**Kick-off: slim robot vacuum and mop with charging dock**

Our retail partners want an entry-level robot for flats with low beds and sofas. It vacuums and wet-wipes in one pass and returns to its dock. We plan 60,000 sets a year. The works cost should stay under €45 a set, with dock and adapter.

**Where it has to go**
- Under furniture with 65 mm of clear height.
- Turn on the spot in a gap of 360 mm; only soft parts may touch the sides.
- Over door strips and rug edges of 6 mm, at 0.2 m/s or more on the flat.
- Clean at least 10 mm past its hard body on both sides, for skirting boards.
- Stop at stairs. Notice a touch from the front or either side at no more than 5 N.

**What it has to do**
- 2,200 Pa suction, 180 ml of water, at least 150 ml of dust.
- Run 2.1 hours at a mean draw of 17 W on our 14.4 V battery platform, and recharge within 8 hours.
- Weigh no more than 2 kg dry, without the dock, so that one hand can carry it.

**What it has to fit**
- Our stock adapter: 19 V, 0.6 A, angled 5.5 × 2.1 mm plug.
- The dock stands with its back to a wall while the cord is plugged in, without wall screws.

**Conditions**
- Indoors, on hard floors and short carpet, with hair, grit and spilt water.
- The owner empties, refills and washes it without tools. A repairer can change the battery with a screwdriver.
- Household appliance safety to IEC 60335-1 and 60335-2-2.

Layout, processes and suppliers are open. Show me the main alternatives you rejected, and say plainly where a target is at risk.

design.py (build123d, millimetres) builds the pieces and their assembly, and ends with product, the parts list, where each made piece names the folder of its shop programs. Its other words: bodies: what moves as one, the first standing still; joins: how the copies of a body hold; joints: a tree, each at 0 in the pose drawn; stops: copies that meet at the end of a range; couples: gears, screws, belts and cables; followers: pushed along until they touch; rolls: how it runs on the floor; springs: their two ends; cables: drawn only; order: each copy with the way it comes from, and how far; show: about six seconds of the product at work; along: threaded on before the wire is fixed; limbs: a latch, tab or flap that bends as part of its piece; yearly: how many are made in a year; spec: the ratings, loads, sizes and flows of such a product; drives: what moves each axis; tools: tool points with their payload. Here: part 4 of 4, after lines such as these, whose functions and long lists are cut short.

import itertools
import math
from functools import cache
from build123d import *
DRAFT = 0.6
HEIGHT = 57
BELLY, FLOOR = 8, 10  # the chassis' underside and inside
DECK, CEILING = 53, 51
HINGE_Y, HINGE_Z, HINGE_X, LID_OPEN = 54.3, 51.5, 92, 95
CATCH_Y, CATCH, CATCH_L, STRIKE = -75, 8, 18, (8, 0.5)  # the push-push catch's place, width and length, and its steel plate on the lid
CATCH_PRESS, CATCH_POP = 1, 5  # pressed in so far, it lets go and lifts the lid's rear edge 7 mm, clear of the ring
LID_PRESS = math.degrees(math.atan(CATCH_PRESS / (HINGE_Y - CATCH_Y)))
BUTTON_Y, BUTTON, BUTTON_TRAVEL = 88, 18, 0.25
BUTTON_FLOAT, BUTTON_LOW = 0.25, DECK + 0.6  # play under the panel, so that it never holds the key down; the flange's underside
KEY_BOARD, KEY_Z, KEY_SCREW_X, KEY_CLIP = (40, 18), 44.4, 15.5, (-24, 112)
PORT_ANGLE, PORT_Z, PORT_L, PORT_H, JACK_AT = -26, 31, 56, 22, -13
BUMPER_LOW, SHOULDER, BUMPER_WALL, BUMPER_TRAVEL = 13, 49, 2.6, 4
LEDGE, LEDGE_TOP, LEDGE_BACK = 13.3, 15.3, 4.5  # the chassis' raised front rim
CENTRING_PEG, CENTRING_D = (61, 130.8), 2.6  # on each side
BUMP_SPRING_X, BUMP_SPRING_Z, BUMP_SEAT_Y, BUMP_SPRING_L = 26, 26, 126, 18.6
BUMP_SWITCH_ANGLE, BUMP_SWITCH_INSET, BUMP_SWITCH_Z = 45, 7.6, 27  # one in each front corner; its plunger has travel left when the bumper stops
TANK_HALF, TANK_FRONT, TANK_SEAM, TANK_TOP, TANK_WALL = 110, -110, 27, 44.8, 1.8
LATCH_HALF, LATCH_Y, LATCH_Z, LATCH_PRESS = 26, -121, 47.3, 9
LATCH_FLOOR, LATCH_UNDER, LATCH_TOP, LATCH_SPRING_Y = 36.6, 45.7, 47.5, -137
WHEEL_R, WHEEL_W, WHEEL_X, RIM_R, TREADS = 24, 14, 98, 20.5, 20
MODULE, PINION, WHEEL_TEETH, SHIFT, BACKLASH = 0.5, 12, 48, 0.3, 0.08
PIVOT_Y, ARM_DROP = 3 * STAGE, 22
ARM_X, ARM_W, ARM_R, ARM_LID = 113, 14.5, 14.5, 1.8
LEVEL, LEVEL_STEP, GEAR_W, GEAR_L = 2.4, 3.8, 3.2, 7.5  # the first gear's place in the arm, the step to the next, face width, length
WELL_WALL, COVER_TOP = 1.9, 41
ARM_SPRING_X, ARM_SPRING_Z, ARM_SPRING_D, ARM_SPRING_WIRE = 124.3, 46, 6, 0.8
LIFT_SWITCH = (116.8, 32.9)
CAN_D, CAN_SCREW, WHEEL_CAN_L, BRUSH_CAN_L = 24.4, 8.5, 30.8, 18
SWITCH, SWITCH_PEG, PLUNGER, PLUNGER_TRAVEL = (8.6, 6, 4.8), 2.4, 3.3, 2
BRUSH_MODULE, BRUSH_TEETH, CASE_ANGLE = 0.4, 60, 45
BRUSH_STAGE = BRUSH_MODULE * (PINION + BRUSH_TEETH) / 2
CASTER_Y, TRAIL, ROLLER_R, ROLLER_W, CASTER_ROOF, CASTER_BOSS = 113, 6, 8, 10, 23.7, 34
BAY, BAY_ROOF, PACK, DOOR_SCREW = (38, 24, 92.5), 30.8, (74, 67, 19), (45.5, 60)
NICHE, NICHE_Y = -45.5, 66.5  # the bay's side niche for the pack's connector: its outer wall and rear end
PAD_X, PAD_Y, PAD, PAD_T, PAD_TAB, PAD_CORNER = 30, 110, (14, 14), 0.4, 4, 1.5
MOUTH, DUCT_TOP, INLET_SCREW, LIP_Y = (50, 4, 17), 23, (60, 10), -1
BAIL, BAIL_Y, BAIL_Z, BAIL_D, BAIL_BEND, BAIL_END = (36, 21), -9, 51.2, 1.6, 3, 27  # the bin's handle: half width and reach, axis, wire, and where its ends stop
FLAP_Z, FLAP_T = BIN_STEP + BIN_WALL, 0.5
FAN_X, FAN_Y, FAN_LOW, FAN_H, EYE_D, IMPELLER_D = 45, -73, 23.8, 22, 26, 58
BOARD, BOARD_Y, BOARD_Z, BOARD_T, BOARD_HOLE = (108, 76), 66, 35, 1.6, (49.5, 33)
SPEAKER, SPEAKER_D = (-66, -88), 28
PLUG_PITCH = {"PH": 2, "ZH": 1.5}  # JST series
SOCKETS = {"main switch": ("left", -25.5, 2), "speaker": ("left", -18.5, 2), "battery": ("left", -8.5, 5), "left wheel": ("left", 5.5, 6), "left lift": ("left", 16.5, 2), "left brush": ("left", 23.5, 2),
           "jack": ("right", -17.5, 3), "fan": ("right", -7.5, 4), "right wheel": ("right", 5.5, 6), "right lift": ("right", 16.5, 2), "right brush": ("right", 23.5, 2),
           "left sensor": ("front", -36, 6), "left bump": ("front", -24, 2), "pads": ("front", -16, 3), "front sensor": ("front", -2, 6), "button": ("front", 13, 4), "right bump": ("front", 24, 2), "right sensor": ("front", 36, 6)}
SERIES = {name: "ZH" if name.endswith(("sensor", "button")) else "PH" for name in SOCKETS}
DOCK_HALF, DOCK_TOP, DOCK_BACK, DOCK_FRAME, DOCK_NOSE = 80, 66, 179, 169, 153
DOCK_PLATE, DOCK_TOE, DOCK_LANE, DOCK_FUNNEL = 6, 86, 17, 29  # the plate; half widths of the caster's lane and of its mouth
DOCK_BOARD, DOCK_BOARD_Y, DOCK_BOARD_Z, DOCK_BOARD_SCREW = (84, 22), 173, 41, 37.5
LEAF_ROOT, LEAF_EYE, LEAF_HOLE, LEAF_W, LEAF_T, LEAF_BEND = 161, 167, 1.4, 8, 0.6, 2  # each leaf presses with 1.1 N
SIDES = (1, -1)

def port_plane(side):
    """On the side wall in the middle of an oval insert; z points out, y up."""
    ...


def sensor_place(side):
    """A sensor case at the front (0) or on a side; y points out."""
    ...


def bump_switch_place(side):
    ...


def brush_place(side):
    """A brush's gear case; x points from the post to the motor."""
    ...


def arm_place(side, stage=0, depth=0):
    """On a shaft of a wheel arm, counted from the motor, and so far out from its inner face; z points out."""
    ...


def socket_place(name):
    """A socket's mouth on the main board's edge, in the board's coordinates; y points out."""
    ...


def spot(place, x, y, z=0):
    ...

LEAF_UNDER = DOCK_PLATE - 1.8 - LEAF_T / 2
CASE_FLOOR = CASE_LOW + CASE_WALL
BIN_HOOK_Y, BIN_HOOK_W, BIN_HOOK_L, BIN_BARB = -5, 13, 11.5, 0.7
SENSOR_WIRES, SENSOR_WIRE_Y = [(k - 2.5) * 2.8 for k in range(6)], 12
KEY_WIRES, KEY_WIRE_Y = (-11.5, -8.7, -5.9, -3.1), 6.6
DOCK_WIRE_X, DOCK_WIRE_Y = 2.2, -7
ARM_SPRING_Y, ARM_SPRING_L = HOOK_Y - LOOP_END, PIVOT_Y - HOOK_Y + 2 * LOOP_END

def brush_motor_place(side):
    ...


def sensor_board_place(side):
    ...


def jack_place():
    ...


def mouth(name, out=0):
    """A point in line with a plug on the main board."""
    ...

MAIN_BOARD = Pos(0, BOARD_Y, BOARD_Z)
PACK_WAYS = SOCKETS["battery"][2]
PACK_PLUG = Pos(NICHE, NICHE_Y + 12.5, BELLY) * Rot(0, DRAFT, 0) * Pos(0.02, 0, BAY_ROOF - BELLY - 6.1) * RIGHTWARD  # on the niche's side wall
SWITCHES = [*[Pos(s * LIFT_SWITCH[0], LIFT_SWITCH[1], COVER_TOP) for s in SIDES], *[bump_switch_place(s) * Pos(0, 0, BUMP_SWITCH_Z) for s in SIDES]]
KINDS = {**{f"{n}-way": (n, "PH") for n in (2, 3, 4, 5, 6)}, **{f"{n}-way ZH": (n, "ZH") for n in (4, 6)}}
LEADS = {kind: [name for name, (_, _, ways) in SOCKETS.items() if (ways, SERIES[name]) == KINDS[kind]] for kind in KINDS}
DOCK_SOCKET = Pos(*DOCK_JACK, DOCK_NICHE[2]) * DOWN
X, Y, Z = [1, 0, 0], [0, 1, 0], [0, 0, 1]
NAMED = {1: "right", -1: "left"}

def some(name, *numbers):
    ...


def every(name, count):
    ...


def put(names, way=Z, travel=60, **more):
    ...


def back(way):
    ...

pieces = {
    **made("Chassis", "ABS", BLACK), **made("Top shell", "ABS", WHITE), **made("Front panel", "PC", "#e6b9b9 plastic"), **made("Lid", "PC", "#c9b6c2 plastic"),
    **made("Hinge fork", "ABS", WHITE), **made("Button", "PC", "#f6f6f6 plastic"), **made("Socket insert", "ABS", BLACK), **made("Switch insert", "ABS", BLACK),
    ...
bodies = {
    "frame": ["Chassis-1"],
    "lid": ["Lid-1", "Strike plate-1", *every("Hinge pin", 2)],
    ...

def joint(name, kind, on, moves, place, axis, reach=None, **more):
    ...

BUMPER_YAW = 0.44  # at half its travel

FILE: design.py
joints = [
    joint("lid", "hinge", "frame", "lid", (0, HINGE_Y, HINGE_Z), back(X), [-LID_PRESS, LID_OPEN], holds_by="hand"),
    joint("catch", "slide", "frame", "catch", (0, CATCH_Y, DECK), Z, [-CATCH_PRESS, CATCH_POP]),
    joint("button", "slide", "frame", "button", (0, BUTTON_Y, HEIGHT), back(Z), [-BUTTON_FLOAT, BUTTON_TRAVEL], holds_by=["Key switch-1", "Key plunger-1"]),  # the key's own dome holds it up
    # The bumper also floats sideways, and any hit moves it back
    joint("bumper", "turn-slide", "frame", "bumper", (0, CENTRING_PEG[1], LEDGE), back(Y), {"slide": [0, BUMPER_TRAVEL], "turn": [-BUMPER_YAW, BUMPER_YAW]}, about=Z, after={"bumper.slide": BUMPER_TRAVEL / 2}),
    joint("tank", "slide", "frame", "tank", (0, TANK_FRONT, TANK_SEAM), back(Y), [0, 80], comes_out=True, after={"latch": LATCH_PRESS}),
    joint("latch", "hinge", "tank", "latch", (0, LATCH_Y, LATCH_Z), X, [0, LATCH_PRESS]),
    joint("bin", "slide", "frame", "bin", (0, BIN_HOOK_Y, FLOOR), Z, [0, 55], comes_out=True, holds_by="hand", after={"lid": LID_OPEN}),  # the gasket's friction and the shut lid hold it down
    joint("handle", "hinge", "bin", "handle", (0, BAIL_Y, BAIL_Z), X, [0, 180], after={"lid": LID_OPEN}),
    joint("dock", "slide", "frame", "dock", (0, DOCK_NOSE, DOCK_PLATE), Y, [0, 300], loose=True),  # the dock stands on the floor, and the robot drives off it
    joint("fan", "hinge", "frame", "impeller", (FAN_X, FAN_Y, FAN_LOW + FAN_H), back(Z)),
    joint("caster swivel", "hinge", "frame", "caster", (0, CASTER_Y, CASTER_ROOF), Z),
    joint("caster roller", "hinge", "caster", "roller", (0, CASTER_Y - TRAIL, ROLLER_R), back(X)),
]
stops = [{"joint": "lid", "at": -LID_PRESS, "between": ["Lid-1", "Top shell-1"]}, *[{"joint": "lid", "at": LID_OPEN, "between": ["Lid-1", other]} for other in ("Top shell-1", "Front panel-1")],
         {"joint": "button", "at": -BUTTON_FLOAT, "between": ["Button-1", "Front panel-1"]}, {"joint": "button", "at": BUTTON_TRAVEL, "between": ["Key plunger-1", "Key switch-1"]},
         {"joint": "bumper.slide", "at": 0, "between": ["Retaining strip-1", "Chassis-1"]}, *[{"joint": "bumper.slide", "at": BUMPER_TRAVEL, "between": [piece, "Chassis-1"]} for piece in ("Retaining strip-1", "Bumper-1")],
         *[{"joint": "handle", "at": end, "between": ["Bin handle-1", "Bin lid-1"]} for end in (0, 180)],
         {"joint": "latch", "at": 0, "between": ["Tank latch-1", "Tank cover-1"]}, {"joint": "latch", "at": LATCH_PRESS, "between": ["Tank latch-1", "Tank cover-1"]}]
springs = [{"copy": "Latch spring-1", "from": ["tank", [0, LATCH_SPRING_Y, LATCH_FLOOR]], "to": ["latch", [0, LATCH_SPRING_Y, LATCH_UNDER]]}]
drives = [{"joint": "fan", "by": ["Blower-1", "Impeller-1"], "rated": 0.007, "peak": 0.013, "speed": 108000}]
joins = [["Front panel-1", "Top shell-1", "glue"], ["Catch-1", "Top shell-1", "snap"], ["Strike plate-1", "Lid-1", "glue"], ["Key switch-1", "Button board-1", "solder"],
         ["Socket insert-1", "Top shell-1", "glue"], ["Switch insert-1", "Top shell-1", "glue"], ["Main switch-1", "Switch insert-1", "snap"],
         ["Bumper window-1", "Bumper-1", "glue"], ["Rubber strip-1", "Bumper-1", "glue"],
         ["Tank cover-1", "Tank body-1", "weld"], ["Latch pin-1", "Tank cover-1", "press"], ["Fill plug-1", "Tank cover-1", "press"],
         *[[n, "Tank body-1", "glue"] for n in every("Hook strip", 3)], *[[n, "Mop cloth-1", "sew"] for n in every("Loop strip", 3)],  # the cloth peels off for washing and for dry cleaning
         ["Battery socket-1", "Chassis-1", "glue"], ["Battery plug-1", "Battery socket-1", "press"], ["Filter gasket-1", "Pleated filter-1", "glue"], ["Duct gasket-1", "Chassis-1", "glue"],
         ["Caster stem-1", "Caster fork-1", "press"], ["Roller pin-1", "Caster fork-1", "press"], ["Caster clip-1", "Caster stem-1", "snap"],
         ["Battery pad-1", "Chassis-1", "glue"], ["Inlet gasket-1", "Chassis-1", "glue"], ["Outlet gasket-1", "Fan duct-1", "glue"], ["Fan gasket-1", "Fan duct-1", "glue"],
         ["Inlet flap-1", "Bin-1", "glue"], ["Bin lid-1", "Bin-1", "snap"], ["Speaker-1", "Chassis-1", "glue"], ["Dock window-1", "Dock housing-1", "glue"],
         *[[n, "Lid-1", "press"] for n in every("Hinge pin", 2)], *[[n, "Tank body-1", "press"] for n in every("Wick", 2)],
         *[[n, "Chassis-1", "stake"] for n in every("Charging pad", 2)],  # their tabs are folded over
         *[[n, "Dock base-1", "glue"] for n in every("Dock foot", 4)], *[[n, "Blower-1", "snap"] for n in every("Grommet", 3)],
         *[[f"Sensor board-{n}", f"Sensor case-{n}", "glue"] for n in (1, 2, 3)],
         *[[n, "Main board-1", "solder"] for kind in KINDS for n in every(f"Socket {kind}", len(LEADS[kind]))],
         *[[f"Plug {kind}-{n + 1}", f"Socket {kind}-{n + 1}", "press"] for kind in KINDS for n in range(len(LEADS[kind]))]]
followers = [{"joint": "catch", "between": ["Catch plunger-1", "Strike plate-1"], "toward": 1}]
couples, units, fitted = [], [], []

for n, side in enumerate(SIDES, 1):
    s, out, pair = NAMED[side], [side, 0, 0], (2 * n - 1, 2 * n)
    arm, cover, gears, bushes, tufts = f"{s.title()} arm-1", f"{s.title()} wheel cover-1", some("Compound gear", *pair), some("Axle bush", *pair), some("Tuft", 3 * n - 2, 3 * n - 1, 3 * n)
    one = lambda name: f"{name}-{n}"
    shaft = lambda stage: spot(arm_place(side, stage, LEVEL), 0, 0)
    post = lambda stage: spot(brush_place(side), stage * BRUSH_STAGE, 0, CASE_FLOOR)
    lift, bump = n, n + 2
    bodies.update({
        f"{s} arm": [arm, one("Arm lid"), one("Wheel motor"), *bushes, *some("Arm screw", *pair), *some("Wheel motor screw", *pair), *some("Gear pin", *pair)],
        f"{s} wheel": [one("Tyre"), one("Wheel hub"), one("Axle"), one("Axle gear")], f"{s} second gear": [gears[1]], f"{s} first gear": [gears[0]], f"{s} rotor": [one("Wheel rotor"), one("Wheel pinion")],
        f"{s} brush": [one("Brush hub"), one("Brush post gear"), one("Brush screw"), *tufts], f"{s} brush gear": [one("Brush compound gear")], f"{s} brush rotor": [one("Brush rotor"), one("Brush pinion")],
        f"{s} lift plunger": [f"Microswitch plunger-{lift}"], f"{s} bump plunger": [f"Microswitch plunger-{bump}"]})
    joints += [joint(f"{s} arm", "hinge", "frame", f"{s} arm", shaft(0), X, [0, ARM_DROP], lifted=True),
               *[joint(f"{s} {name}", "hinge", f"{s} arm", f"{s} {name}", shaft(stage), back(X)) for stage, name in enumerate(("rotor", "first gear", "second gear", "wheel"))],
               *[joint(f"{s} {name}", "hinge", "frame", f"{s} {name}", post(stage), [0, 0, side]) for stage, name in enumerate(("brush", "brush gear", "brush rotor"))],
               *[joint(f"{s} {name} switch", "slide", "frame", f"{s} {name} plunger", spot(SWITCHES[k - 1], 0, 0, SWITCH[2] / 2), -Plane(SWITCHES[k - 1]).y_dir, [0, PLUNGER_TRAVEL]) for name, k in (("lift", lift), ("bump", bump))]]
    stops += [{"joint": f"{s} arm", "at": 0, "between": [arm, cover]}, {"joint": f"{s} arm", "at": ARM_DROP, "between": [arm, cover]}]
    step, brush_step = -WHEEL_TEETH / PINION, -BRUSH_TEETH / PINION
    couples += [{"follows": f"{s} second gear", "drive": f"{s} wheel", "ratio": step, "between": [gears[1], one("Axle gear")]},
                {"follows": f"{s} first gear", "drive": f"{s} second gear", "ratio": step, "between": gears},
                {"follows": f"{s} rotor", "drive": f"{s} first gear", "ratio": step, "between": [one("Wheel pinion"), gears[0]]},
                {"follows": f"{s} brush gear", "drive": f"{s} brush", "ratio": brush_step, "between": [one("Brush compound gear"), one("Brush post gear")]},
                {"follows": f"{s} brush rotor", "drive": f"{s} brush gear", "ratio": brush_step, "between": [one("Brush pinion"), one("Brush compound gear")]}]
    followers += [{"joint": f"{s} lift switch", "between": [f"Microswitch plunger-{lift}", arm], "toward": -1}, {"joint": f"{s} bump switch", "between": [f"Microswitch plunger-{bump}", "Bumper-1"], "toward": -1}]
    springs += [{"copy": one("Arm spring"), "from": ["frame", [side * ARM_SPRING_X, ARM_SPRING_Y, ARM_SPRING_Z]], "to": [f"{s} arm", [side * ARM_SPRING_X, ARM_SPRING_Y + ARM_SPRING_L, ARM_SPRING_Z]]},
                {"copy": one("Bumper spring"), "from": ["frame", [side * BUMP_SPRING_X, BUMP_SEAT_Y, BUMP_SPRING_Z]], "to": ["bumper", [side * BUMP_SPRING_X, BUMP_SEAT_Y + BUMP_SPRING_L, BUMP_SPRING_Z]]}]
    # wheel: 2.4 mN m x 64 x 0.73 (three stages), and twice that at the bridge's current limit; brush: 1.1 mN m x 25 x 0.8
    drives += [{"joint": f"{s} wheel", "by": [one("Wheel motor"), one("Wheel rotor")], "rated": 0.11, "peak": 0.22, "speed": 600},
               {"joint": f"{s} brush", "by": [one("Brush motor"), one("Brush rotor")], "rated": 0.022, "peak": 0.08, "speed": 960}]
    joins += [[one("Wheel pinion"), one("Wheel rotor"), "glue"], [one("Axle gear"), one("Axle"), "press"], [one("Wheel hub"), one("Axle"), "press"], [one("Tyre"), one("Wheel hub"), "overmould"],
              [bushes[0], arm, "press"], [bushes[1], one("Arm lid"), "press"], *[[pin, seat, "press"] for pin in some("Gear pin", *pair) for seat in (arm, one("Arm lid"))],
              [one("Brush pinion"), one("Brush rotor"), "glue"], [one("Brush gear pin"), one("Brush case"), "press"], *[[one("Brush hub"), tuft, "overmould"] for tuft in tufts],
              [f"Microswitch-{lift}", cover, "glue"], [f"Microswitch-{bump}", "Chassis-1", "glue"]]
    units += [
        {"group": f"{s} wheel", "steps": [put(one("Wheel hub")), put(one("Tyre"), in_place="poured")]},  # injected over the hub
        {"group": f"{s} axle", "steps": [put(one("Axle")), put(one("Axle gear"), out, 20)]},
        {"group": f"{s} arm lid", "steps": [put(one("Arm lid")), put(bushes[1], back(out), 10)]},
        {"group": f"{s} arm", "steps": [put(arm), put(bushes[0], out, 20), put(some("Gear pin", *pair), out, 25), put([one("Wheel motor"), one("Wheel rotor")], back(out), 20), put(some("Wheel motor screw", *pair), out, 25),
                                        put(one("Wheel pinion"), out, 20), put(gears[0], out, 25), put(gears[1], out, 25), put(f"@{s} axle", out, 40), put(f"@{s} arm lid", out, 15), put(some("Arm screw", *pair), out, 15), put(f"@{s} wheel", back(out), 20)]},
        {"group": f"{s} brush motor", "steps": [put(one("Brush case lid")), put([one("Brush motor"), one("Brush rotor")], Z, 15), put(some("Brush motor screw", *pair), back(Z), 10), put(one("Brush pinion"), back(Z), 10)]},
        {"group": f"{s} brush drive", "steps": [put(one("Brush case")), put(one("Brush gear pin"), Z, 15), put(one("Brush post gear"), Z, 25), put(one("Brush compound gear"), Z, 15), put(f"@{s} brush motor", Z, 15)]},
        {"group": f"{s} brush", "steps": [put(one("Brush hub")), put(tufts, in_place="poured")]}]  # the tufts lie in the mould, and the hub is injected round them
    fitted += [put(f"@{s} arm"), put(cover), put(some("Cover screw", n, n + 2, n + 4)), put([f"Microswitch-{lift}", f"Microswitch plunger-{lift}"], Z, 20), put(one("Arm spring"), Z, 20),
               put([f"Microswitch-{bump}", f"Microswitch plunger-{bump}"], Z, 40), put(f"@{s} brush drive"), put(some("Brush case screw", *pair))]

PORT_OUT = {side: list(port_plane(side).z_dir) for side in SIDES}
order = [
    *units,
    {"group": "caster", "steps": [put("Caster fork-1"), put("Caster stem-1", back(Z), 30), put("Caster roller-1", back(Z), 20), put("Roller pin-1", X, 25)]},
    *[{"group": f"sensor {n}", "steps": [put(f"Sensor case-{n}"), put(f"Sensor board-{n}", Z, 25)]} for n in (1, 2, 3)],
    {"group": "fan duct", "steps": [put("Fan duct-1"), put("Outlet gasket-1", Y, 10), put("Fan gasket-1", Z, 10)]},
    {"group": "blower", "steps": [put(["Blower-1", "Impeller-1"]), put(every("Grommet", 3), Z, 25), put(every("Grommet sleeve", 3), Z, 25)]},
    {"group": "main board", "steps": [put("Main board-1"), put([n for kind in KINDS for n in every(f"Socket {kind}", len(LEADS[kind]))], Z, 10)]},
    {"group": "inlet", "steps": [put("Inlet frame-1"), put("Inlet lip-1", Z, 15)]},
    {"group": "socket", "steps": [put("Socket insert-1"), put("DC socket-1", PORT_OUT[1], 25), put("Socket nut-1", back(PORT_OUT[1]), 20)]},
    {"group": "switch", "steps": [put("Switch insert-1"), put("Main switch-1", PORT_OUT[-1], 25)]},
    {"group": "button board", "steps": [put("Button board-1"), put(["Key switch-1", "Key plunger-1"], Z, 10)]},
    {"group": "lid", "steps": [put("Lid-1"), put("Strike plate-1", back(Z), 10), put(every("Hinge fork", 2), back(Z), 15), put("Hinge pin-1", X, 35), put("Hinge pin-2", back(X), 35)]},
    {"group": "shell", "steps": [put("Top shell-1"), *[{"put": [name], "path": [[-8 * v for v in PORT_OUT[side]], [0, 0, -40]]} for name, side in (("@socket", 1), ("@switch", -1))], put(["Catch-1", "Catch plunger-1"], Z, 25), put("@button board", back(Z), 45), put(every("Button board screw", 2), back(Z), 45),
                                 put("Button-1", Z, 10), put("Front panel-1", Z, 10), put("@lid", Z, 15), put(every("Hinge screw", 4), back(Z), 45)]},
    {"group": "bumper", "steps": [put("Bumper-1"), put("Bumper window-1", Y, 140), put("Rubber strip-1", Y, 140)]},
    {"group": "filter", "steps": [put("Filter frame-1"), put("Filter mesh-1", back(Y), 20), put("Filter foam-1", back(Y), 20), put("Pleated filter-1", back(Y), 20), put("Filter gasket-1", back(Y), 10)]},
    {"group": "bin", "steps": [put("Bin-1"), put("Inlet flap-1", Z, 30), put("@filter", [0, -math.sin(math.radians(DRAFT)), 1], 40), put("Bin lid-1", Z, 20), put("Bin handle-1", in_place="opened")]},
    {"group": "cloth", "steps": [put("Mop cloth-1"), *[put([f"Loop strip-{n}", f"Hook strip-{n}"], Z, 10) for n in (1, 2, 3)]]},
    {"group": "tank", "steps": [put("Tank body-1"), put(every("Wick", 2), back(Z), 10), put("Tank cover-1", Z, 10), put("Latch spring-1", Z, 15), put("Tank latch-1", Z, 15), put("Latch pin-1", X, 30), put("Fill plug-1", Z, 10), put("@cloth", back(Z), 10)]},
    {"group": "dock head", "steps": [put("Dock housing-1"), put("Dock window-1", back(Y), 25), put("Dock board-1", Y, 25), put(every("Dock board screw", 2), Y, 25)]},
    {"group": "dock", "steps": [put("Dock base-1"), put(every("Dock contact", 2), back(Z), 15), put(every("Contact screw", 2), back(Z), 15), put(every("Dock foot", 4), back(Z), 10), put("DC socket-2", back(Z), 35), put("Socket nut-2", Z, 55),
                                {"put": ["@dock head"], "path": [[0, -14, 0], [0, 0, 70]]}, put(every("Dock screw", 4), Y, 15)]},
    put("Chassis-1"), put(every("Charging pad", 2), back(Z), 15), put("@caster", back(Z), 35), put("Caster clip-1", back(X), 8),
    put("@inlet", back(Z), 15), put(every("Inlet screw", 2), back(Z), 15), put("Inlet gasket-1", Z, 35), put("Speaker-1", Z, 45), put("Battery socket-1", back(Z), 30),
    put([f"@sensor {n}" for n in (1, 2, 3)], Z, 40), put(every("Sensor screw", 3), Z, 25),
    *fitted,
    put("Duct gasket-1"), put("@fan duct"), put(every("Duct screw", 3)), put("@blower"), put(every("Fan screw", 3)),
    put("@main board"), put(every("Board screw", 4)),
    *[put([f"Plug {kind}-{k}" for kind in KINDS for k, name in enumerate(LEADS[kind], 1) if SOCKETS[name][0] == edge], way, 6) for edge, way in (("left", back(X)), ("right", X), ("front", Y))],
    put("@bin"), put("@tank", back(Y), 90),
    put(every("Bumper spring", 2), Y, 20), put("@shell"), put(every("Shell screw", 8), back(Z), 45),
    put("@bumper", Y, 160), put("Retaining strip-1", back(Z), 40), put(every("Strip screw", 4), back(Z), 45),
    put("Battery pad-1", back(Z), 30), {"put": ["Battery plug-1"], "path": [[0, 5.5, 0], [0, 0, -30]]}, put("Battery-1", back(Z), 30), put("Battery door-1", back(Z), 15), put(every("Door screw", 2), back(Z), 15),
    put(every("Felt washer", 2), back(Z), 15), put([f"@{s} brush" for s in NAMED.values()], back(Z), 15), put(every("Brush screw", 2), back(Z), 15),
    put("@dock", Y, 100),
]


CORES = ("#c0281e", "#202020", "#e0c020", "#2f9e55", "#3a62b8", "#d8d8d8")


def course(corners, radius):
    """Points and directions along straight runs that are rounded at each corner."""
    points = [Vector(*p) for p in corners]
    ways = [(b - a).normalized() for a, b in zip(points, points[1:])]
    through = [(points[0], ways[0])]
    for corner, before, after in zip(points[1:], ways, ways[1:]):
        reach = radius * math.tan(math.radians(before.get_angle(after)) / 2)
        if (corner - before * reach - through[-1][0]).dot(before) > 1:
            through.append((corner - before * reach, before))
        through.append((corner + after * reach, after))
    if (points[-1] - through[-1][0]).dot(ways[-1]) < 1:
        through.pop()
    return [*through, (points[-1], ways[-1])]


def core(d, colour, through, first="frame"):
    return {"d": d, "finish": f"{colour} plastic", "through": [[first if k == 0 else "frame", [round(v, 2) for v in p], [round(v, 3) for v in w]] for k, (p, w) in enumerate(through)]}


def lead(d, colour, corners):
    return core(d, colour, course(corners, 3.3 * d))


def harness(name, corners, side=1, out=12, ends=(), d=0.9, first="frame"):
    """One core for each way of a plug on the main board. They run as a bundle, and fan out to the plug and to the part's terminals."""
    place = lambda x, y, z: Vector(side * x, y, z)
    through, ways = course([*[place(*p) for p in corners], mouth(name, out), mouth(name)], 5.5 * d), SOCKETS[name][2]
    across = [through[-1][1].cross(Vector(0, 0, 1))]
    for (_, way), (_, after) in zip(through[-2::-1], through[::-1]):
        across.insert(0, (across[0] - (way + after) * (across[0].dot(way) / (1 + way.dot(after)))).normalized())
    run = list(itertools.accumulate(((b[0] - a[0]).length for a, b in zip(through, through[1:])), initial=0))
    pins = (0, 2) if ways == 3 else range(ways)  # the middle way of a 19 V plug stays empty
    rows, cores = 1 + (len(pins) > 2), []
    for k, pin in enumerate(pins):
        in_plug, column, row = (pin - (ways - 1) / 2) * PLUG_PITCH[SERIES[name]], (k // rows - (math.ceil(len(pins) / rows) - 1) / 2) * d * 1.05, (k % rows - (rows - 1) / 2) * d * 1.05
        fan = [max(0, 1 - (run[-1] - s) / 20) for s in run]
        cores.append([p + u * (column + (in_plug - column) * t) + u.cross(way) * (row * (1 - t)) for (p, way), u, t in zip(through, across, fan)])
    if ends:
        terminals = sorted((place(*p) for p in ends), key=across[0].dot)
        cores = [[p + (end - points[0]) * max(0, 1 - s / 20) for p, s in zip(points, run)] for points, end in zip(cores, terminals)]
    return [core(d, colour, zip(points, (way for _, way in through)), first) for points, colour in zip(cores, CORES)]


def pack_lead(k):
    """A core of the pack's own lead; its loop lets the pack be lifted out before it is unplugged."""
    (x, y, z), (layer, row) = spot(PACK_PLUG, (k - (PACK_WAYS - 1) / 2) * PLUG_PITCH["PH"], 2, 2.4), divmod(k, 3)
    aside, turn, low, end, r = x - 0.6 + 1.3 * layer, BAY[2] - 1.6 - 1.3 * k, FLOOR + 0.9 + 1.3 * row, NICHE_Y + 3 + 1.5 * layer, PACK[2] / 2
    sleeve = r - PACK[0] / 2 - math.sqrt(r ** 2 - (FLOOR + r - low) ** 2)
    return lead(1.1, CORES[k], [(x, y, z), (aside, turn, z), (aside, turn, low), (aside, end, low), (sleeve, end, low)])


def switch_tails(place):
    return [spot(place, x, -SWITCH[1] - 2, SWITCH[2] / 2) for x in (-3, 3)]


def sensor_pads(side):
    return [spot(sensor_board_place(side), x, SENSOR_WIRE_Y) for x in SENSOR_WIRES]


CHANNEL = 89.5  # between the bin well and the wheel wells
JACK_TAIL, SWITCH_TAIL = (spot(jack_place(), 0, 0, z) for z in (-13, -14.4))
# Rails: battery 14.4 V, 2.1 A at boost and 3.2 A with every drive at its limit, by two contacts a pole (4 A), a 4 A fuse and a P-FET; 3.3 V, 0.5 A from the step-down converter.
# Charge: 19 V, 0.6 A from the pads or the DC socket, by a 1 A fuse to a charger chip that holds 0.5 A and 16.8 V by itself, and so wakes a flat pack; the controller can only stop it.
# Wheel motors (0.25 A): one H-bridge each, pulsed to 12 V and limited to 0.5 A, which the gear teeth bear; their Hall encoders go to the controller in the same six-way harness.
# Brush motors (0.1 A, 0.4 A at stall): each has a low-side MOSFET, a shunt that shows the controller a jam, a resettable fuse and a two-way harness.
# Blower (1.25 A at boost): battery rail, speed input and tachometer, four-way harness.
# Drop, obstacle and dock sensors: 3.3 V and three controller inputs each, six-way harness with a ZH plug. Lift and bump switches: controller inputs that halt the drives, two-way harness.
# Button and lamp: four-way harness with a ZH plug, and a loop that lets the shell lie beside the chassis. Speaker: amplifier, two-way harness.
# Battery: two plus, thermistor and two minus, five-way harness, which unplugs behind its door. The main switch works the P-FET's gate, and cuts all drives.
# Dock: DC socket to its board, and from there to the two contacts, which are switched on only while they feel the robot's 10 k resistor.
SENSOR_WIRE_Z, KEY_WIRE_Z, DOCK_WIRE_Z = sensor_pads(0)[0][2], KEY_Z + BOARD_T + 0.45, DOCK_BOARD_Z + DOCK_WIRE_Y
LIFT_Z, BUMP_Z, BRUSH_TAIL = COVER_TOP + SWITCH[2] / 2, BUMP_SWITCH_Z + SWITCH[2] / 2, -BRUSH_CAN_L - 1.7
KEY_LOOP = [(sum(KEY_WIRES) / 4, BUTTON_Y + KEY_WIRE_Y), (sum(KEY_WIRES) / 4, KEY_CLIP[1]), (-40, KEY_CLIP[1]), (-40, 72), (40, 72), (40, 123)]
cables = [
    *harness("front sensor", [spot(sensor_place(0), 0, y, SENSOR_WIRE_Z) for y in (-3, -10)], out=8, ends=sensor_pads(0)),
    *harness("button", [(x, y, KEY_WIRE_Z) for x, y in KEY_LOOP], out=17, ends=[(x, BUTTON_Y + KEY_WIRE_Y, KEY_WIRE_Z) for x in KEY_WIRES]),
    *harness("battery", [spot(PACK_PLUG, -1.8, y, 2.4) for y in (-7.6, mouth("battery")[1] - PACK_PLUG.position.Y)] + [(-66, mouth("battery")[1], 24)], out=10, d=1.1),
    *[pack_lead(k) for k in range(PACK_WAYS)],
    *harness("fan", [(FAN_X + 15.7, FAN_Y + 2, 48), (CHANNEL, -56, 48), (CHANNEL, 22, 46), (84, 40, 40.5)], out=14, d=1.1),
    *harness("jack", [JACK_TAIL, (100, -81, PORT_Z), (CHANNEL + 1, -62, 15), (CHANNEL, -5, 15), (CHANNEL, 30, 40)], out=16, d=1.1),
    *harness("main switch", [SWITCH_TAIL, (100, -81, PORT_Z), (CHANNEL + 1, -62, 19), (CHANNEL, -9, 19), (CHANNEL, 28, 42)], -1, 16, [spot(jack_place(), x, 0, -14.4) for x in (-2.5, 2.5)]),
    *harness("speaker", [(-SPEAKER[0] + SPEAKER_D / 2, SPEAKER[1], 14.2), (CHANNEL, SPEAKER[1], 14.2), (CHANNEL, -3, 14.2), (CHANNEL, 31, 39.5)], -1, 16),
]
for (side, s), colour in zip(NAMED.items(), CORES):
    pad_way, to_dock_board = [spot(MAIN_BOARD * socket_place("pads"), side * PLUG_PITCH["PH"], y, BOARD_T + 2.4) for y in (15, 2)], lambda x, y, z: [(x, y, z), (x, y, DOCK_WIRE_Z), (x, DOCK_BOARD_Y, DOCK_WIRE_Z)]
    cables += [
        *harness(f"{s} wheel", [(ARM_X - WHEEL_CAN_L - 3.2, PIVOT_Y - 6, WHEEL_R + 6.3), (68, PIVOT_Y - 6, WHEEL_R + 6.3)], side, first=f"{s} arm"),
        *harness(f"{s} lift", [(LIFT_SWITCH[0], LIFT_SWITCH[1] - 8, LIFT_Z), (LIFT_SWITCH[0], 20.5, LIFT_Z), (96, 22, LIFT_Z + 0.6), (74, 46, 41)], side, 17, switch_tails(SWITCHES[0])),
        *harness(f"{s} brush", [spot(brush_motor_place(1), 0, 0, BRUSH_TAIL), (73, 90, 45.7)], side, 8, [spot(brush_motor_place(1), x, 0, BRUSH_TAIL) for x in (-8.5, 8.5)]),
        *harness(f"{s} sensor", [spot(sensor_place(1), 0, y, SENSOR_WIRE_Z) for y in (-3, -18)] + [(94, 112, 41), (76, 125, 41)], side, 17, sensor_pads(1)),
        *harness(f"{s} bump", [spot(bump_switch_place(1), 0, y, BUMP_Z) for y in (-SWITCH[1] - 2, -17)] + [(90, 116, 33), (77, 125.5, 35), (40, 123.5, 35)], side, 12, switch_tails(SWITCHES[2])),
        lead(1.2, colour, [(side * PAD_X, PAD_Y + 9.5, FLOOR + PAD_T), (side * PAD_X, PAD_Y + 9.5, 36), *pad_way]),
        lead(1.2, colour, to_dock_board(side * PAD_X, LEAF_EYE, LEAF_UNDER)),
        lead(1.2, colour, to_dock_board(*spot(DOCK_SOCKET, side * DOCK_WIRE_X, 1, -13)))]

SWEEP = lambda turns: {"left brush": 360 * turns, "right brush": 360 * turns, "fan": 1440 * turns}
product = {
    "name": "Robot vacuum and mop with charging dock",
    "yearly": 60000,
    "pieces": pieces, "bodies": bodies, "joins": joins, "joints": joints, "stops": stops, "couples": couples, "followers": followers, "springs": springs, "drives": drives, "cables": cables, "order": order,
    "limbs": [{"name": "inlet flap", "of": "Inlet flap-1", "box": [[-60, 0, FLAP_Z - 1], [60, MOUTH[2] - 1, FLAP_Z + 2]], "at": [0, MOUTH[2] - 1, FLAP_Z + FLAP_T], "axis": back(X), "range": [0, 60]}],
    "rolls": {"along": Y, "wheels": [["right wheel", "Tyre-1"], ["left wheel", "Tyre-2"], ["caster roller", "Caster roller-1"]]},
    "tools": [{"on": "Tank body-1", "at": [0, -127, TANK_SEAM], "payload_kg": 0.18}],
    "show": [{"move": {"button": BUTTON_TRAVEL}, "seconds": 0.2}, {"move": {"button": 0}, "seconds": 0.2},
             {"move": {"roll": -300, "dock": 300}, "seconds": 1.3}, {"move": {"roll": -90, "dock": 90, **SWEEP(3)}, "seconds": 1.6, "steady": True},
             {"move": {"bumper.slide": BUMPER_TRAVEL}, "seconds": 0.2}, {"move": {"bumper.slide": 0, "roll": -120, "dock": 120}, "seconds": 0.4},
             {"move": {"lid": -LID_PRESS}, "seconds": 0.2}, {"move": {"lid": LID_OPEN, "latch": LATCH_PRESS}, "seconds": 0.9}, {"move": {"handle": 90}, "seconds": 0.3}, {"move": {"bin": 55, "tank": 70}, "seconds": 1}],
    "spec": {"grams": 1820, "size": [None, None, DOCK_TOP], "volts": 14.4, "watts": 17, "run_hours": 2.1,
             "flows": [{"of": "air", "bar": 0.022, "in": [0, sum(MOUTH[1:]) / 2, FLOOR], "out": [FAN_X + 44, FAN_Y + 27, FAN_LOW + FAN_H / 2], "open": {"inlet flap": 60}, "bore": 5}]},
}
